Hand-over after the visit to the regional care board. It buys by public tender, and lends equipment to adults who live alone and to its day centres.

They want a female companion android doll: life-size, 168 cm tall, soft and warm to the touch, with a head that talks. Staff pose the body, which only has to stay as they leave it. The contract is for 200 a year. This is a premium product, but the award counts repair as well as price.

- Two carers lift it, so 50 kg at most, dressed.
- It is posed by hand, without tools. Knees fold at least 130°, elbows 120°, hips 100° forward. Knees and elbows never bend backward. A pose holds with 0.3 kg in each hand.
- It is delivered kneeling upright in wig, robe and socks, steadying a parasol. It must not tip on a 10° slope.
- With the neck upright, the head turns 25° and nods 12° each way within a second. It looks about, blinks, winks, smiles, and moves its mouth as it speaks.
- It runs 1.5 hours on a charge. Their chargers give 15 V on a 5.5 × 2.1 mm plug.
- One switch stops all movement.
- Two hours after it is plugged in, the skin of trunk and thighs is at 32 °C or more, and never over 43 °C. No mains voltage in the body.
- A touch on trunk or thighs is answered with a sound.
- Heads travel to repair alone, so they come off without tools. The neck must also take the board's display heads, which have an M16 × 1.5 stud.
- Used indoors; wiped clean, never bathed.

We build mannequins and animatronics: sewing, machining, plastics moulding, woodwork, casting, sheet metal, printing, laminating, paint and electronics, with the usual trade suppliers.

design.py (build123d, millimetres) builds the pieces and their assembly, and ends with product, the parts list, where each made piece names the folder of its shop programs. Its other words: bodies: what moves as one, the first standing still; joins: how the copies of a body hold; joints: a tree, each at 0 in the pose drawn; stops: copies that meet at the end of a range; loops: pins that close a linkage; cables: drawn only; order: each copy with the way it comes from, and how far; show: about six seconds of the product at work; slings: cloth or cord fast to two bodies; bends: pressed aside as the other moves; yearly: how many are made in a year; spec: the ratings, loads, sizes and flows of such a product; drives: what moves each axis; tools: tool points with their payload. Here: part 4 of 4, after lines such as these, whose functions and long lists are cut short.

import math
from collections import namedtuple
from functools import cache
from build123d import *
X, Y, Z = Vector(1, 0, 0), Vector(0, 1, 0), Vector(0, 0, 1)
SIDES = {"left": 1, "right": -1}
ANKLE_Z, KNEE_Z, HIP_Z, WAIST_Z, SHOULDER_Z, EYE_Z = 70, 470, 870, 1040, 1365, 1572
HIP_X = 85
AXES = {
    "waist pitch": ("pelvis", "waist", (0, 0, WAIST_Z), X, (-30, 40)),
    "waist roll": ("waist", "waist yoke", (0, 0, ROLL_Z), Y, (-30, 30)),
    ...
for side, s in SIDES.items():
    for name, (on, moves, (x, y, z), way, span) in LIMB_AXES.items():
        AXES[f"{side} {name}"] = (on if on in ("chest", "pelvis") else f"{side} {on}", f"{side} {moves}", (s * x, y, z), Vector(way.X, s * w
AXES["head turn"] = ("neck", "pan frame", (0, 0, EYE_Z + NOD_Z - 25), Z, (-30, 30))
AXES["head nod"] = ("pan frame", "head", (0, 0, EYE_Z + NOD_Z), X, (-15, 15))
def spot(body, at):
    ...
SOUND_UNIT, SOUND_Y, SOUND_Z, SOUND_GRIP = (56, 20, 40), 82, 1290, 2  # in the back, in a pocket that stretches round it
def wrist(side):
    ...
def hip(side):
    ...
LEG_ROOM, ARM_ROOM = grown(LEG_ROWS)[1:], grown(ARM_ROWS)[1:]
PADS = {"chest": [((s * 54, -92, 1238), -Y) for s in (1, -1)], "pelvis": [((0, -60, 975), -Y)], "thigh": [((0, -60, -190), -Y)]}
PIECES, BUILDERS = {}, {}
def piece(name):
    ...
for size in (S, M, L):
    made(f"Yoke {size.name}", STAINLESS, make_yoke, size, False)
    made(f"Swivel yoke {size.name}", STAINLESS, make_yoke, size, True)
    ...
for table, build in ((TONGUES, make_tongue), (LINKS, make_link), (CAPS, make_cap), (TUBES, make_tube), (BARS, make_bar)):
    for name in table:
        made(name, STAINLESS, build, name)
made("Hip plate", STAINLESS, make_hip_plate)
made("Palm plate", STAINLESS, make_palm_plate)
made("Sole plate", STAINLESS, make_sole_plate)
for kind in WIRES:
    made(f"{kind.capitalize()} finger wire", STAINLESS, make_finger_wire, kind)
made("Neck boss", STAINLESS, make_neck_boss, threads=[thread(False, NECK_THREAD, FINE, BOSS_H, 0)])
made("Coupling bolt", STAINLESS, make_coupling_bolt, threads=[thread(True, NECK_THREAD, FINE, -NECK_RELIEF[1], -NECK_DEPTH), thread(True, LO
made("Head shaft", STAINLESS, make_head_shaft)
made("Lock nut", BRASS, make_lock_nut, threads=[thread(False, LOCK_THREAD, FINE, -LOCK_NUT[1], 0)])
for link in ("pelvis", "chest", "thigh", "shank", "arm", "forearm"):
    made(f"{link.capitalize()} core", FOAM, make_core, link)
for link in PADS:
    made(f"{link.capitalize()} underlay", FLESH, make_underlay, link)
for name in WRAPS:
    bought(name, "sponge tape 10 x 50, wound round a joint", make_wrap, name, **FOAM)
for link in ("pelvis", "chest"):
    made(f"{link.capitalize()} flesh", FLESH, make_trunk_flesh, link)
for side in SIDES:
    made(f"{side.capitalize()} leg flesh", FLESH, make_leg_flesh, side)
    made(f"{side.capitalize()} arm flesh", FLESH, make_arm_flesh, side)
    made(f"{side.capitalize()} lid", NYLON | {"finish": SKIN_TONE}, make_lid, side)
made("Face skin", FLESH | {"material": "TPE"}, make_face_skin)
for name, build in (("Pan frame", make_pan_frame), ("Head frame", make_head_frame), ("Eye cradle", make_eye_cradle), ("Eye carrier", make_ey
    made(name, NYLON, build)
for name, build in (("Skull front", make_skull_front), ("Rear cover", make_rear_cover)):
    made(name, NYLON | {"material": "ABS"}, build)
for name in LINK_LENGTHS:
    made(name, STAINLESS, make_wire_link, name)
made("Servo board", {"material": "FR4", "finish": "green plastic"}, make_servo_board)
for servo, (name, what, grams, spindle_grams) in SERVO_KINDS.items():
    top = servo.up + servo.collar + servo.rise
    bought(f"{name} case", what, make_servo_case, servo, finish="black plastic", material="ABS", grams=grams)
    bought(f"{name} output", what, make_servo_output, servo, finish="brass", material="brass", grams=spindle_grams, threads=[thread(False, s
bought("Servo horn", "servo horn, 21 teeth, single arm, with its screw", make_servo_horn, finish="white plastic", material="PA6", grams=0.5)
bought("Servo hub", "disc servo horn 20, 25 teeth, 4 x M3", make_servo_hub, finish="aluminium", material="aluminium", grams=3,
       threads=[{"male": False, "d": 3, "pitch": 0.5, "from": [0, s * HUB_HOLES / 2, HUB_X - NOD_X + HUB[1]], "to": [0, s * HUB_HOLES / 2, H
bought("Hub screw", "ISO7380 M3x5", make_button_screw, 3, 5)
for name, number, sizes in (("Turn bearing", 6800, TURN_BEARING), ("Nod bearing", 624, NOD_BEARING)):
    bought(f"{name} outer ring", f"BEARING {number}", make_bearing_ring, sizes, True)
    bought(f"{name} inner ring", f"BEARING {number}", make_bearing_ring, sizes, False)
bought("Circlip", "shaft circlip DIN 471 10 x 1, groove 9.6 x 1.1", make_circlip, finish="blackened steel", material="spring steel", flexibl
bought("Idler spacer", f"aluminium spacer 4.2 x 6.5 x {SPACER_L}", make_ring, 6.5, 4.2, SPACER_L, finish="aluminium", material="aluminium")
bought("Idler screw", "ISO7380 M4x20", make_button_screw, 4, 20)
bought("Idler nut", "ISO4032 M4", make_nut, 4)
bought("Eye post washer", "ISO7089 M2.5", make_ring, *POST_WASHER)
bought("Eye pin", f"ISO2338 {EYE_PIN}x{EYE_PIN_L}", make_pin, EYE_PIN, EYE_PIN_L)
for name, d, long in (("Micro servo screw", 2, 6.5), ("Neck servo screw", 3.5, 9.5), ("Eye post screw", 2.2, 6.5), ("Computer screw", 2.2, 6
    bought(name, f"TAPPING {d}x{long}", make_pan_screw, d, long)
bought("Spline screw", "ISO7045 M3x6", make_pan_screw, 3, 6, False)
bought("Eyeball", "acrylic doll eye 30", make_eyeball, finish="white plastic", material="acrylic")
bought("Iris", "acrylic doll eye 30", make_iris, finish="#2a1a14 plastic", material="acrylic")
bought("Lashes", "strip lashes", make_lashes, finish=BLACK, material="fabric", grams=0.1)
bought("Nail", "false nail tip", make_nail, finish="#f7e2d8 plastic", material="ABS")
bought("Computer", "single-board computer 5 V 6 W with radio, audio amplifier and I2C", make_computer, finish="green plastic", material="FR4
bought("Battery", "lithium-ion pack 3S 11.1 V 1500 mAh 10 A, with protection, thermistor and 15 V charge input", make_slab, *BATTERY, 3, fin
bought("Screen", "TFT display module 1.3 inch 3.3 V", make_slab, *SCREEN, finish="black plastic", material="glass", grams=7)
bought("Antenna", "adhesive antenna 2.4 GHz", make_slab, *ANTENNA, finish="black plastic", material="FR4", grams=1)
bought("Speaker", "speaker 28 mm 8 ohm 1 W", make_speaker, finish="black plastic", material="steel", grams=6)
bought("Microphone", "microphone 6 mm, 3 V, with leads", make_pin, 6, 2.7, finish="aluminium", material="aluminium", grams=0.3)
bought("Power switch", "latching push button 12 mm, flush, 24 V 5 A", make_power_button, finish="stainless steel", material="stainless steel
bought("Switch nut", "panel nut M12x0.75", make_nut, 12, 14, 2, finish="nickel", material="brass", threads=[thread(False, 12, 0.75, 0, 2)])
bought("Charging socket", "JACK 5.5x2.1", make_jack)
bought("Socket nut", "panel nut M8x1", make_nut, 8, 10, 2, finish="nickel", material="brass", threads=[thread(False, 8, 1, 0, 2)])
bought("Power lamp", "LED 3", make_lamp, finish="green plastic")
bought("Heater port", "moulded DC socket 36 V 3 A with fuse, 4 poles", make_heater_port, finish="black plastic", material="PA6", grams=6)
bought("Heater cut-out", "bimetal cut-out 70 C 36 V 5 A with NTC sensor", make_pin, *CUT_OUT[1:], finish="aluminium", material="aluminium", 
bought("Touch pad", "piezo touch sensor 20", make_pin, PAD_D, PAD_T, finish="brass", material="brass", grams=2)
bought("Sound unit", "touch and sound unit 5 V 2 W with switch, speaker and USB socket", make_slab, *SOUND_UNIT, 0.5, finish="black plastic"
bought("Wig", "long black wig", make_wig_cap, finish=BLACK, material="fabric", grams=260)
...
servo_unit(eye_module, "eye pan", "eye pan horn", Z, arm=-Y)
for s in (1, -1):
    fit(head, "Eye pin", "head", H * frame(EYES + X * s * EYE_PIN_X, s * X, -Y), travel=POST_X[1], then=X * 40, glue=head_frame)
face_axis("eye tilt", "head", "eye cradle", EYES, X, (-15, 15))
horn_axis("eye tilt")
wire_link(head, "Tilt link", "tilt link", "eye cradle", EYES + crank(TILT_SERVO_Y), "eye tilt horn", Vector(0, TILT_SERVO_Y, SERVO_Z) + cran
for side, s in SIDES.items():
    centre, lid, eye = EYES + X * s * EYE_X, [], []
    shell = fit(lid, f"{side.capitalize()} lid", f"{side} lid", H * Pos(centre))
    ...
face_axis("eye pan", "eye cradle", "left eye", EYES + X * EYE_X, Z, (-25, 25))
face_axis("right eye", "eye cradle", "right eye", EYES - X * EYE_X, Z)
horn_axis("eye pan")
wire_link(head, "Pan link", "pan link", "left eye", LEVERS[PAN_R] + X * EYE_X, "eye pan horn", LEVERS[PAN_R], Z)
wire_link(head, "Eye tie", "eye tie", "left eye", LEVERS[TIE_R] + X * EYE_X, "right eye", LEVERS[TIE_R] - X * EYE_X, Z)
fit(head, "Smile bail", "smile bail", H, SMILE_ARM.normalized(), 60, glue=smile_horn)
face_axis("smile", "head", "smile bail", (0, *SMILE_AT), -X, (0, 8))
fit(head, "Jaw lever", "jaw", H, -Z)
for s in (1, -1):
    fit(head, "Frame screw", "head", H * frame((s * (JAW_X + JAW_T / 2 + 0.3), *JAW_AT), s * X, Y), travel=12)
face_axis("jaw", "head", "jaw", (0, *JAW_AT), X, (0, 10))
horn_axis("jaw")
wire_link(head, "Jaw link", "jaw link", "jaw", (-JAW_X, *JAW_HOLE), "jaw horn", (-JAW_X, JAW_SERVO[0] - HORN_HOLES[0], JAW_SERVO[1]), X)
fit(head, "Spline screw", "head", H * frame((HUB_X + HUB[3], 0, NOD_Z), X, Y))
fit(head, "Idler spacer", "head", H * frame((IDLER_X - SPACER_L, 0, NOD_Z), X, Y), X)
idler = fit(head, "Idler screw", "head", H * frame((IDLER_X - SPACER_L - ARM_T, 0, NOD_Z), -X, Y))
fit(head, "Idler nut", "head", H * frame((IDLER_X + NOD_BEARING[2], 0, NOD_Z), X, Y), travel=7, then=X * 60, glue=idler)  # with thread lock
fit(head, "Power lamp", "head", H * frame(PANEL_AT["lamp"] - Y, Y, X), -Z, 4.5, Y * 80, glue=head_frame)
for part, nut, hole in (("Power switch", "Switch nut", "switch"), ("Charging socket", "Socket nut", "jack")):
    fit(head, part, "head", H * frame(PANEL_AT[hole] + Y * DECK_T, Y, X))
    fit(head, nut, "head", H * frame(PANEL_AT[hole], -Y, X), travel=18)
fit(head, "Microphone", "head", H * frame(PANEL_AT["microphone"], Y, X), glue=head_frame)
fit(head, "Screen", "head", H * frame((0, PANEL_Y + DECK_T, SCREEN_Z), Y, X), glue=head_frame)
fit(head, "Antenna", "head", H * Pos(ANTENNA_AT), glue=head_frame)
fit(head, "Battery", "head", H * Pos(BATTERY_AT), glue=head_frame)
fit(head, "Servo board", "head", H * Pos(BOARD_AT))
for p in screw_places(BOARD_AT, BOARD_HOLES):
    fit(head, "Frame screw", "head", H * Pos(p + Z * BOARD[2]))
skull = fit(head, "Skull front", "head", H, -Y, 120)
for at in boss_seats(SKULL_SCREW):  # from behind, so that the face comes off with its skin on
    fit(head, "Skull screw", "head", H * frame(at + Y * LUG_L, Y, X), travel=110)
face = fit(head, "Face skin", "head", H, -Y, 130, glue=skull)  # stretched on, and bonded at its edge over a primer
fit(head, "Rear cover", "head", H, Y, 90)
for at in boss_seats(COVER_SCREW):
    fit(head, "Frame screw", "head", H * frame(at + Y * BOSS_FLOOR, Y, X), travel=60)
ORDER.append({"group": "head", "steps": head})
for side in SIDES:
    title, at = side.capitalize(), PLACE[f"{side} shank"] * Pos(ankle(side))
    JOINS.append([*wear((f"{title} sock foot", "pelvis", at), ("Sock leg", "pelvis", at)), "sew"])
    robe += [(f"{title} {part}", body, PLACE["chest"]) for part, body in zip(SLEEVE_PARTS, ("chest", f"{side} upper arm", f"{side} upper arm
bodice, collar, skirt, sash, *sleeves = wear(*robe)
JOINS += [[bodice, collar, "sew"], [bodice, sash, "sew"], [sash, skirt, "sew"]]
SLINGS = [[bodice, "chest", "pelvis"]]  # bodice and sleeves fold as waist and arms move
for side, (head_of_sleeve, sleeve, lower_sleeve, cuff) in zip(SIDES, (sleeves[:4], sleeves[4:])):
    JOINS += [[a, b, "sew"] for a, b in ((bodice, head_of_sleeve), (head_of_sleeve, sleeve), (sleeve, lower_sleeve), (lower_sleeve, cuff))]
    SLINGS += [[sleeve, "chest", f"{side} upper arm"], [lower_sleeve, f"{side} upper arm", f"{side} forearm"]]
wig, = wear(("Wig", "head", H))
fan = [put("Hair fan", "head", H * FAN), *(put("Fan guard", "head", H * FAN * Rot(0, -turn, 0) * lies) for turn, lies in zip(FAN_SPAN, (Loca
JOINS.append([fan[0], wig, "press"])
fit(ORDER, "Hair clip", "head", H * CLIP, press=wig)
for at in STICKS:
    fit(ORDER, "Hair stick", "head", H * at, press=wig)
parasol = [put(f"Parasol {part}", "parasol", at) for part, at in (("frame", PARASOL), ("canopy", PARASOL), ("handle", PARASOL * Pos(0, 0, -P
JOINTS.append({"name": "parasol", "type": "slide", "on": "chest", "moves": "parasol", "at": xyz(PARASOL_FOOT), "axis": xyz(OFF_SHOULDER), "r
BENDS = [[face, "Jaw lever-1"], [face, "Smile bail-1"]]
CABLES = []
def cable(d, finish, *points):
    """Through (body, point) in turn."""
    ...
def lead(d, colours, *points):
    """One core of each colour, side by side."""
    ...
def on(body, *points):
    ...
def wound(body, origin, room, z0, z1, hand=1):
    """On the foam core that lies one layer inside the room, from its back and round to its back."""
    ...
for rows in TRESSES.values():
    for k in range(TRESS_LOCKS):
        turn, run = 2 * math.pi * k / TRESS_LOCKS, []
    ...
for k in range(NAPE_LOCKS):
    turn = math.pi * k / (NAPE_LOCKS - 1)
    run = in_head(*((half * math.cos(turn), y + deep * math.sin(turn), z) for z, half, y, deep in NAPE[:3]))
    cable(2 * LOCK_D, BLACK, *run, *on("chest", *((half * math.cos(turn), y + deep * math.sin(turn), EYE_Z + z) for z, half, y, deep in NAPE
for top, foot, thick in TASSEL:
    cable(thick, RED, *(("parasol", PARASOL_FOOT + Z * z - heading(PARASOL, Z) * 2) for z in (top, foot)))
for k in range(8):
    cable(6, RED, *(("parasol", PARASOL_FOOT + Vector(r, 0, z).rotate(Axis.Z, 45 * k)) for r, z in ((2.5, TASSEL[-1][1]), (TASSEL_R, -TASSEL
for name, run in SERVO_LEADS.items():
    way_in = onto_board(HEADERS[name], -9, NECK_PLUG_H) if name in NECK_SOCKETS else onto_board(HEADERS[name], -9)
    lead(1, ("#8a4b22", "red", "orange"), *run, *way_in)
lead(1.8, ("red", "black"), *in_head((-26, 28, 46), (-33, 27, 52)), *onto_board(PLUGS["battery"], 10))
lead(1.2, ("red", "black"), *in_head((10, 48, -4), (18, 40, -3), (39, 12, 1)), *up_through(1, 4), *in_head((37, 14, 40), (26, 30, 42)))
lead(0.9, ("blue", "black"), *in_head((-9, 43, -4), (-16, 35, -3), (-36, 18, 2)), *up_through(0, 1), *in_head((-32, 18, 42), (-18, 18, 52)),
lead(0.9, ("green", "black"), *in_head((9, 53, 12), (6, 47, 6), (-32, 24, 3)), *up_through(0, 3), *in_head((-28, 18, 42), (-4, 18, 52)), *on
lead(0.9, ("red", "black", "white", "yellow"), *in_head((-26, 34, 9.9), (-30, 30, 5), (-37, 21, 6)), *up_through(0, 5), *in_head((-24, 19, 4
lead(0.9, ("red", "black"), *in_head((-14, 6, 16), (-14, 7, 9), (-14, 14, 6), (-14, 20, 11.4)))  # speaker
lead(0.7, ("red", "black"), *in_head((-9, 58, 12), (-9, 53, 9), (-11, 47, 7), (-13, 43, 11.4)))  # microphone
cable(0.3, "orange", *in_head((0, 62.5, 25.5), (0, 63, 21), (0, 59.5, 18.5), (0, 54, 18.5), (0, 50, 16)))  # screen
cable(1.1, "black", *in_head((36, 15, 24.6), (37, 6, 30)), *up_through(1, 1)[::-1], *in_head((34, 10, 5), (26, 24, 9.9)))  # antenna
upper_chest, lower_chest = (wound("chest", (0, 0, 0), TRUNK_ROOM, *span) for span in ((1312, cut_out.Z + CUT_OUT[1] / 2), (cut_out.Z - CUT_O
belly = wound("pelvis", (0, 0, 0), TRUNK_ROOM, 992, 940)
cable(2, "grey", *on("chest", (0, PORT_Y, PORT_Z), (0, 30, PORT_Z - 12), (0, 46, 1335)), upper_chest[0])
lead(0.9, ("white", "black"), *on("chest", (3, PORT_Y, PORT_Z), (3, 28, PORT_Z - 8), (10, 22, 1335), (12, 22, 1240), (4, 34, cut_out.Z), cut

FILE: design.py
cable(2, "red", *upper_chest)
cable(2, "red", *lower_chest)
cable(2, "red", *belly)
cable(2, "grey", lower_chest[-1], *on("chest", (26, 36, 1130)), *on("waist yoke", (-28, 40, 1098)), *on("waist", (26, 41, 1064)), *on("pelvis", (-24, 40, 1028)), belly[0])
for side, s in SIDES.items():
    thigh = wound(f"{side} thigh", hip(side), LEG_ROOM, -142, -288, s)
    hip_waves = on("pelvis", (s * 22, 68, 922), (s * 74, 56, 894), (s * 52, 48, 862)) + on(f"{side} thigh", (s * (HIP_X + 18), 40, HIP_Z - 42), (s * (HIP_X - 22), 36, HIP_Z - 76), (s * (HIP_X + 18), 38, HIP_Z - 112))
    cable(2, "grey", belly[-1], *hip_waves, thigh[0])
    cable(2, "red", *thigh)
unit = Vector(0, SOUND_Y - SOUND_UNIT[1], SOUND_Z)


def up_the_spine(x, at_x):
    """From the pelvis' core, in waves beside the waist's joints, to the sound unit."""
    waves = on("pelvis", (x, -24, 1016)) + on("waist", (x, 24, 1052), (x, -24, 1088)) + on("chest", (x, 22, 1126))
    return waves + on("chest", (x / 2, 26, 1170), (at_x, 26, 1240), unit + X * at_x)


for (x, y, z), _ in PADS["chest"]:
    lead(0.9, ("red", "black"), *on("chest", (x, y, z), (x * 0.7, -30, z + 15), (x * 0.35, 30, SOUND_Z), unit + X * x * 0.3))
lead(0.9, ("red", "black"), *on("pelvis", PADS["pelvis"][0][0], (24, -34, 985)), *up_the_spine(46, 0))
for side, s in SIDES.items():
    thigh_run = on(f"{side} thigh", Vector(hip(side)) + Vector(PADS["thigh"][0][0]), (s * HIP_X, -30, HIP_Z - 150), (s * (HIP_X + 20), -32, HIP_Z - 114), (s * (HIP_X - 20), -32, HIP_Z - 80), (s * (HIP_X + 18), -32, HIP_Z - 46))
    lead(0.9, ("red", "black"), *thigh_run, *on("pelvis", (s * 54, -34, HIP_Z + 4), (s * 80, -30, HIP_Z + 42), (s * 56, -20, 960)), *up_the_spine(s * 52, s * 6))


if __name__ == "__main__":
    assembly = Compound(children=[
        *[at * piece("Yoke M6") for at in AT["Yoke M6"]],  # Yoke M6
        *[at * piece("Swivel yoke M6") for at in AT["Swivel yoke M6"]],  # Swivel yoke M6
        *[at * piece("Friction bush M6") for at in AT["Friction bush M6"]],  # Friction bush M6
        *[at * piece("Friction washer M6") for at in AT["Friction washer M6"]],  # Friction washer M6
        *[at * piece("Pivot bolt M6") for at in AT["Pivot bolt M6"]],  # Pivot bolt M6
        *[at * piece("Pivot nut M6") for at in AT["Pivot nut M6"]],  # Pivot nut M6
        *[at * piece("Swivel screw M6") for at in AT["Swivel screw M6"]],  # Swivel screw M6
        *[at * piece("Cross pin M6") for at in AT["Cross pin M6"]],  # Cross pin M6
        *[at * piece("Spring washer M6") for at in AT["Spring washer M6"]],  # Spring washer M6
        *[at * piece("Hinge stop pin M6") for at in AT["Hinge stop pin M6"]],  # Hinge stop pin M6
        *[at * piece("Swivel stop pin M6") for at in AT["Swivel stop pin M6"]],  # Swivel stop pin M6
        *[at * piece("Yoke M8") for at in AT["Yoke M8"]],  # Yoke M8
        *[at * piece("Swivel yoke M8") for at in AT["Swivel yoke M8"]],  # Swivel yoke M8
        *[at * piece("Friction bush M8") for at in AT["Friction bush M8"]],  # Friction bush M8
        *[at * piece("Friction washer M8") for at in AT["Friction washer M8"]],  # Friction washer M8
        *[at * piece("Pivot bolt M8") for at in AT["Pivot bolt M8"]],  # Pivot bolt M8
        *[at * piece("Pivot nut M8") for at in AT["Pivot nut M8"]],  # Pivot nut M8
        *[at * piece("Swivel screw M8") for at in AT["Swivel screw M8"]],  # Swivel screw M8
        *[at * piece("Cross pin M8") for at in AT["Cross pin M8"]],  # Cross pin M8
        *[at * piece("Spring washer M8") for at in AT["Spring washer M8"]],  # Spring washer M8
        *[at * piece("Hinge stop pin M8") for at in AT["Hinge stop pin M8"]],  # Hinge stop pin M8
        *[at * piece("Swivel stop pin M8") for at in AT["Swivel stop pin M8"]],  # Swivel stop pin M8
        *[at * piece("Yoke M10") for at in AT["Yoke M10"]],  # Yoke M10
        *[at * piece("Swivel yoke M10") for at in AT["Swivel yoke M10"]],  # Swivel yoke M10
        *[at * piece("Friction bush M10") for at in AT["Friction bush M10"]],  # Friction bush M10
        *[at * piece("Friction washer M10") for at in AT["Friction washer M10"]],  # Friction washer M10
        *[at * piece("Pivot bolt M10") for at in AT["Pivot bolt M10"]],  # Pivot bolt M10
        *[at * piece("Pivot nut M10") for at in AT["Pivot nut M10"]],  # Pivot nut M10
        *[at * piece("Swivel screw M10") for at in AT["Swivel screw M10"]],  # Swivel screw M10
        *[at * piece("Cross pin M10") for at in AT["Cross pin M10"]],  # Cross pin M10
        *[at * piece("Spring washer M10") for at in AT["Spring washer M10"]],  # Spring washer M10
        *[at * piece("Hinge stop pin M10") for at in AT["Hinge stop pin M10"]],  # Hinge stop pin M10
        *[at * piece("Swivel stop pin M10") for at in AT["Swivel stop pin M10"]],  # Swivel stop pin M10
        *[at * piece("Waist pitch tongue") for at in AT["Waist pitch tongue"]],  # Waist pitch tongue
        *[at * piece("Waist roll tongue") for at in AT["Waist roll tongue"]],  # Waist roll tongue
        *[at * piece("Hip tongue") for at in AT["Hip tongue"]],  # Hip tongue
        *[at * piece("Girdle tongue") for at in AT["Girdle tongue"]],  # Girdle tongue
        *[at * piece("Shrug tongue") for at in AT["Shrug tongue"]],  # Shrug tongue
        *[at * piece("Shoulder tongue") for at in AT["Shoulder tongue"]],  # Shoulder tongue
        *[at * piece("Ankle tongue") for at in AT["Ankle tongue"]],  # Ankle tongue
        *[at * piece("Wrist and neck tongue") for at in AT["Wrist and neck tongue"]],  # Wrist and neck tongue
        *[at * piece("Neck roll tongue") for at in AT["Neck roll tongue"]],  # Neck roll tongue
        *[at * piece("Elbow link") for at in AT["Elbow link"]],  # Elbow link
        *[at * piece("Knee link") for at in AT["Knee link"]],  # Knee link
        *[at * piece("Spine cap") for at in AT["Spine cap"]],  # Spine cap
        *[at * piece("Shoulder cap") for at in AT["Shoulder cap"]],  # Shoulder cap
        *[at * piece("Arm cap") for at in AT["Arm cap"]],  # Arm cap
        *[at * piece("Thigh cap") for at in AT["Thigh cap"]],  # Thigh cap
        *[at * piece("Shank cap") for at in AT["Shank cap"]],  # Shank cap
        *[at * piece("Spine tube") for at in AT["Spine tube"]],  # Spine tube
        *[at * piece("Upper arm tube") for at in AT["Upper arm tube"]],  # Upper arm tube
        *[at * piece("Forearm tube") for at in AT["Forearm tube"]],  # Forearm tube
        *[at * piece("Thigh tube") for at in AT["Thigh tube"]],  # Thigh tube
        *[at * piece("Shank tube") for at in AT["Shank tube"]],  # Shank tube
        *[at * piece("Shoulder bar") for at in AT["Shoulder bar"]],  # Shoulder bar
        *[at * piece("Pelvic bar") for at in AT["Pelvic bar"]],  # Pelvic bar
        *[at * piece("Pelvic post") for at in AT["Pelvic post"]],  # Pelvic post
        *[at * piece("Hip plate") for at in AT["Hip plate"]],  # Hip plate
        *[at * piece("Palm plate") for at in AT["Palm plate"]],  # Palm plate
        *[at * piece("Sole plate") for at in AT["Sole plate"]],  # Sole plate
        *[at * piece("Curled finger wire") for at in AT["Curled finger wire"]],  # Curled finger wire
        *[at * piece("Half curled finger wire") for at in AT["Half curled finger wire"]],  # Half curled finger wire
        *[at * piece("Little curled finger wire") for at in AT["Little curled finger wire"]],  # Little curled finger wire
        *[at * piece("Open finger wire") for at in AT["Open finger wire"]],  # Open finger wire
        *[at * piece("Little open finger wire") for at in AT["Little open finger wire"]],  # Little open finger wire
        *[at * piece("Thumb finger wire") for at in AT["Thumb finger wire"]],  # Thumb finger wire
        *[at * piece("Neck boss") for at in AT["Neck boss"]],  # Neck boss
        *[at * piece("Coupling bolt") for at in AT["Coupling bolt"]],  # Coupling bolt
        *[at * piece("Head shaft") for at in AT["Head shaft"]],  # Head shaft
        *[at * piece("Lock nut") for at in AT["Lock nut"]],  # Lock nut
        *[at * piece("Pelvis core") for at in AT["Pelvis core"]],  # Pelvis core
        *[at * piece("Chest core") for at in AT["Chest core"]],  # Chest core
        *[at * piece("Thigh core") for at in AT["Thigh core"]],  # Thigh core
        *[at * piece("Shank core") for at in AT["Shank core"]],  # Shank core
        *[at * piece("Arm core") for at in AT["Arm core"]],  # Arm core
        *[at * piece("Forearm core") for at in AT["Forearm core"]],  # Forearm core
        *[at * piece("Chest underlay") for at in AT["Chest underlay"]],  # Chest underlay
        *[at * piece("Pelvis underlay") for at in AT["Pelvis underlay"]],  # Pelvis underlay
        *[at * piece("Thigh underlay") for at in AT["Thigh underlay"]],  # Thigh underlay
        *[at * piece("Hip wrap") for at in AT["Hip wrap"]],  # Hip wrap
        *[at * piece("Waist wrap") for at in AT["Waist wrap"]],  # Waist wrap
        *[at * piece("Shoulder wrap") for at in AT["Shoulder wrap"]],  # Shoulder wrap
        *[at * piece("Left thigh wrap") for at in AT["Left thigh wrap"]],  # Left thigh wrap
        *[at * piece("Left knee wrap") for at in AT["Left knee wrap"]],  # Left knee wrap
        *[at * piece("Left foot wrap") for at in AT["Left foot wrap"]],  # Left foot wrap
        *[at * piece("Left arm wrap") for at in AT["Left arm wrap"]],  # Left arm wrap
        *[at * piece("Left elbow wrap") for at in AT["Left elbow wrap"]],  # Left elbow wrap
        *[at * piece("Left hand wrap") for at in AT["Left hand wrap"]],  # Left hand wrap
        *[at * piece("Right thigh wrap") for at in AT["Right thigh wrap"]],  # Right thigh wrap
        *[at * piece("Right knee wrap") for at in AT["Right knee wrap"]],  # Right knee wrap
        *[at * piece("Right foot wrap") for at in AT["Right foot wrap"]],  # Right foot wrap
        *[at * piece("Right arm wrap") for at in AT["Right arm wrap"]],  # Right arm wrap
        *[at * piece("Right elbow wrap") for at in AT["Right elbow wrap"]],  # Right elbow wrap
        *[at * piece("Right hand wrap") for at in AT["Right hand wrap"]],  # Right hand wrap
        *[at * piece("Pelvis flesh") for at in AT["Pelvis flesh"]],  # Pelvis flesh
        *[at * piece("Chest flesh") for at in AT["Chest flesh"]],  # Chest flesh
        *[at * piece("Left leg flesh") for at in AT["Left leg flesh"]],  # Left leg flesh
        *[at * piece("Left arm flesh") for at in AT["Left arm flesh"]],  # Left arm flesh
        *[at * piece("Left lid") for at in AT["Left lid"]],  # Left lid
        *[at * piece("Right leg flesh") for at in AT["Right leg flesh"]],  # Right leg flesh
        *[at * piece("Right arm flesh") for at in AT["Right arm flesh"]],  # Right arm flesh
        *[at * piece("Right lid") for at in AT["Right lid"]],  # Right lid
        *[at * piece("Face skin") for at in AT["Face skin"]],  # Face skin
        *[at * piece("Pan frame") for at in AT["Pan frame"]],  # Pan frame
        *[at * piece("Head frame") for at in AT["Head frame"]],  # Head frame
        *[at * piece("Eye cradle") for at in AT["Eye cradle"]],  # Eye cradle
        *[at * piece("Eye carrier") for at in AT["Eye carrier"]],  # Eye carrier
        *[at * piece("Jaw lever") for at in AT["Jaw lever"]],  # Jaw lever
        *[at * piece("Smile bail") for at in AT["Smile bail"]],  # Smile bail
        *[at * piece("Skull front") for at in AT["Skull front"]],  # Skull front
        *[at * piece("Rear cover") for at in AT["Rear cover"]],  # Rear cover
        *[at * piece("Lid link") for at in AT["Lid link"]],  # Lid link
        *[at * piece("Tilt link") for at in AT["Tilt link"]],  # Tilt link
        *[at * piece("Pan link") for at in AT["Pan link"]],  # Pan link
        *[at * piece("Eye tie") for at in AT["Eye tie"]],  # Eye tie
        *[at * piece("Jaw link") for at in AT["Jaw link"]],  # Jaw link
        *[at * piece("Servo board") for at in AT["Servo board"]],  # Servo board
        *[at * piece("Micro servo case") for at in AT["Micro servo case"]],  # Micro servo case
        *[at * piece("Micro servo output") for at in AT["Micro servo output"]],  # Micro servo output
        *[at * piece("Smile servo case") for at in AT["Smile servo case"]],  # Smile servo case
        *[at * piece("Smile servo output") for at in AT["Smile servo output"]],  # Smile servo output
        *[at * piece("Neck servo case") for at in AT["Neck servo case"]],  # Neck servo case
        *[at * piece("Neck servo output") for at in AT["Neck servo output"]],  # Neck servo output
        *[at * piece("Servo horn") for at in AT["Servo horn"]],  # Servo horn
        *[at * piece("Servo hub") for at in AT["Servo hub"]],  # Servo hub
        *[at * piece("Hub screw") for at in AT["Hub screw"]],  # Hub screw
        *[at * piece("Turn bearing outer ring") for at in AT["Turn bearing outer ring"]],  # Turn bearing outer ring
        *[at * piece("Turn bearing inner ring") for at in AT["Turn bearing inner ring"]],  # Turn bearing inner ring
        *[at * piece("Nod bearing outer ring") for at in AT["Nod bearing outer ring"]],  # Nod bearing outer ring
        *[at * piece("Nod bearing inner ring") for at in AT["Nod bearing inner ring"]],  # Nod bearing inner ring
        *[at * piece("Circlip") for at in AT["Circlip"]],  # Circlip
        *[at * piece("Idler spacer") for at in AT["Idler spacer"]],  # Idler spacer
        *[at * piece("Idler screw") for at in AT["Idler screw"]],  # Idler screw
        *[at * piece("Idler nut") for at in AT["Idler nut"]],  # Idler nut
        *[at * piece("Eye post washer") for at in AT["Eye post washer"]],  # Eye post washer
        *[at * piece("Eye pin") for at in AT["Eye pin"]],  # Eye pin
        *[at * piece("Micro servo screw") for at in AT["Micro servo screw"]],  # Micro servo screw
        *[at * piece("Neck servo screw") for at in AT["Neck servo screw"]],  # Neck servo screw
        *[at * piece("Eye post screw") for at in AT["Eye post screw"]],  # Eye post screw
        *[at * piece("Computer screw") for at in AT["Computer screw"]],  # Computer screw
        *[at * piece("Frame screw") for at in AT["Frame screw"]],  # Frame screw
        *[at * piece("Skull screw") for at in AT["Skull screw"]],  # Skull screw
        *[at * piece("Spline screw") for at in AT["Spline screw"]],  # Spline screw
        *[at * piece("Eyeball") for at in AT["Eyeball"]],  # Eyeball
        *[at * piece("Iris") for at in AT["Iris"]],  # Iris
        *[at * piece("Lashes") for at in AT["Lashes"]],  # Lashes
        *[at * piece("Nail") for at in AT["Nail"]],  # Nail
        *[at * piece("Computer") for at in AT["Computer"]],  # Computer
        *[at * piece("Battery") for at in AT["Battery"]],  # Battery
        *[at * piece("Screen") for at in AT["Screen"]],  # Screen
        *[at * piece("Antenna") for at in AT["Antenna"]],  # Antenna
        *[at * piece("Speaker") for at in AT["Speaker"]],  # Speaker
        *[at * piece("Microphone") for at in AT["Microphone"]],  # Microphone
        *[at * piece("Power switch") for at in AT["Power switch"]],  # Power switch
        *[at * piece("Switch nut") for at in AT["Switch nut"]],  # Switch nut
        *[at * piece("Charging socket") for at in AT["Charging socket"]],  # Charging socket
        *[at * piece("Socket nut") for at in AT["Socket nut"]],  # Socket nut
        *[at * piece("Power lamp") for at in AT["Power lamp"]],  # Power lamp
        *[at * piece("Heater port") for at in AT["Heater port"]],  # Heater port
        *[at * piece("Heater cut-out") for at in AT["Heater cut-out"]],  # Heater cut-out
        *[at * piece("Touch pad") for at in AT["Touch pad"]],  # Touch pad
        *[at * piece("Sound unit") for at in AT["Sound unit"]],  # Sound unit
        *[at * piece("Wig") for at in AT["Wig"]],  # Wig
        *[at * piece("Robe bodice") for at in AT["Robe bodice"]],  # Robe bodice
        *[at * piece("Robe collar") for at in AT["Robe collar"]],  # Robe collar
        *[at * piece("Robe skirt") for at in AT["Robe skirt"]],  # Robe skirt
        *[at * piece("Robe sash") for at in AT["Robe sash"]],  # Robe sash
        *[at * piece("Left sleeve head") for at in AT["Left sleeve head"]],  # Left sleeve head
        *[at * piece("Left sleeve") for at in AT["Left sleeve"]],  # Left sleeve
        *[at * piece("Left lower sleeve") for at in AT["Left lower sleeve"]],  # Left lower sleeve
        *[at * piece("Left cuff") for at in AT["Left cuff"]],  # Left cuff
        *[at * piece("Left sock foot") for at in AT["Left sock foot"]],  # Left sock foot
        *[at * piece("Right sleeve head") for at in AT["Right sleeve head"]],  # Right sleeve head
        *[at * piece("Right sleeve") for at in AT["Right sleeve"]],  # Right sleeve
        *[at * piece("Right lower sleeve") for at in AT["Right lower sleeve"]],  # Right lower sleeve
        *[at * piece("Right cuff") for at in AT["Right cuff"]],  # Right cuff
        *[at * piece("Right sock foot") for at in AT["Right sock foot"]],  # Right sock foot
        *[at * piece("Sock leg") for at in AT["Sock leg"]],  # Sock leg
        *[at * piece("Hair fan") for at in AT["Hair fan"]],  # Hair fan
        *[at * piece("Fan guard") for at in AT["Fan guard"]],  # Fan guard
        *[at * piece("Hair clip") for at in AT["Hair clip"]],  # Hair clip
        *[at * piece("Hair stick") for at in AT["Hair stick"]],  # Hair stick
        *[at * piece("Parasol frame") for at in AT["Parasol frame"]],  # Parasol frame
        *[at * piece("Parasol canopy") for at in AT["Parasol canopy"]],  # Parasol canopy
        *[at * piece("Parasol handle") for at in AT["Parasol handle"]],  # Parasol handle
    ])

BODIES = {"pelvis": []}
for copy, body in BODY_OF.items():
    BODIES.setdefault(body, []).append(copy)


def show(*moves):
    held = dict.fromkeys([*AXES, *(drive["joint"] for drive in DRIVES), "parasol"], 0)
    return [{"move": (held := held | move), "light": True, "seconds": seconds} for move, seconds in moves]

product = {
    "name": "Companion android, 168 cm",
    "yearly": 200,
    "pieces": PIECES,
    "bodies": BODIES,
    "joins": JOINS,
    "joints": JOINTS,
    "stops": STOPS,
    "loops": LOOPS,
    "drives": DRIVES,
    "order": ORDER,
    "bends": BENDS,
    "slings": SLINGS,
    "tools": [{"on": BONES[f"{side} hand"], "at": xyz(spot(f"{side} hand", Vector(wrist(side)) - Z * 80)), "payload_kg": 0.3} for side in SIDES],  # what a hand steadies: estimated
    # Rails. Battery: 3S pack, 11.1 V, 10 A, charged at 15 V, 1 A from the socket; 7.5 A fuse; the power switch drives the board's main transistor and so cuts all drives. The converters are of a type that shuts down when too hot.
    #   6.8 V, 5 A: head turn and head nod servos, 2.2 A each at stall.  5 V, 5 A: five face servos of 0.7 A and the smile's of 1.2 A.  Each has a three-core lead to its header; a PCA9685 gives the pulses.
    #     The two 6.8 V leads are crimped to Nano-Fit plugs (Molex 105307: pulse, plus, ground); the six 5 V leads keep their servo plugs of 2.54 pitch.
    #   5 V, 2 A: computer, by a four-core lead with I2C; the lamp; on the computer hang screen, microphone, speaker and antenna.
    # Heater: 36 V, 2 A from an outside supply with thermostat, through port, fuse and cut-out to a twin-core, silicone-covered heating cable of 6 W a metre (red), shorted at its two ends.
    #   It lies only on the foam cores, under the flesh, with chest, pelvis and both thighs in series; fine-stranded twin copper leads of 0.5 mm2 (grey) come from the port and cross the joints.
    #   The port's other two poles take the cut-out's NTC to the thermostat, by a twin lead.
    # Touch: 5 V from USB into the sound unit, with a twin lead to each of five pads.
    "cables": CABLES,
    "show": show(
        ({"left lid": -14, "right lid": -14, "eye tilt": -10, "head nod": -8}, 0.7),
        ({"eye pan": -22, "head turn": -32}, 0.9),
        ({"eye pan": 20, "head turn": 7, "eye tilt": 8, "head nod": 9, "jaw": 9}, 1.0),
        *(({"jaw": gape}, 0.2) for gape in (1, 8, 0)),
        ({"eye pan": 0, "head turn": 0, "eye tilt": 0, "head nod": 0, "smile": 8, "left lid": 28}, 0.6),
        ({"left lid": -14, "right lid": 28}, 0.3),
        ({"right lid": -14, "head turn": -20, "head nod": 10, "eye pan": 14, "jaw": 6, "waist twist": -20, "waist pitch": 5, "waist roll": -3}, 1.3),
        ({"left lid": 0, "right lid": 0, **dict.fromkeys(("smile", "head turn", "head nod", "eye pan", "jaw", "waist twist", "waist pitch", "waist roll"), 0)}, 1.1),
    ),
    "spec": {"grams": 41000 + 800, "volts": 15, "run_hours": 1.5, "hot": {"Heater cut-out-1": 70}},
}
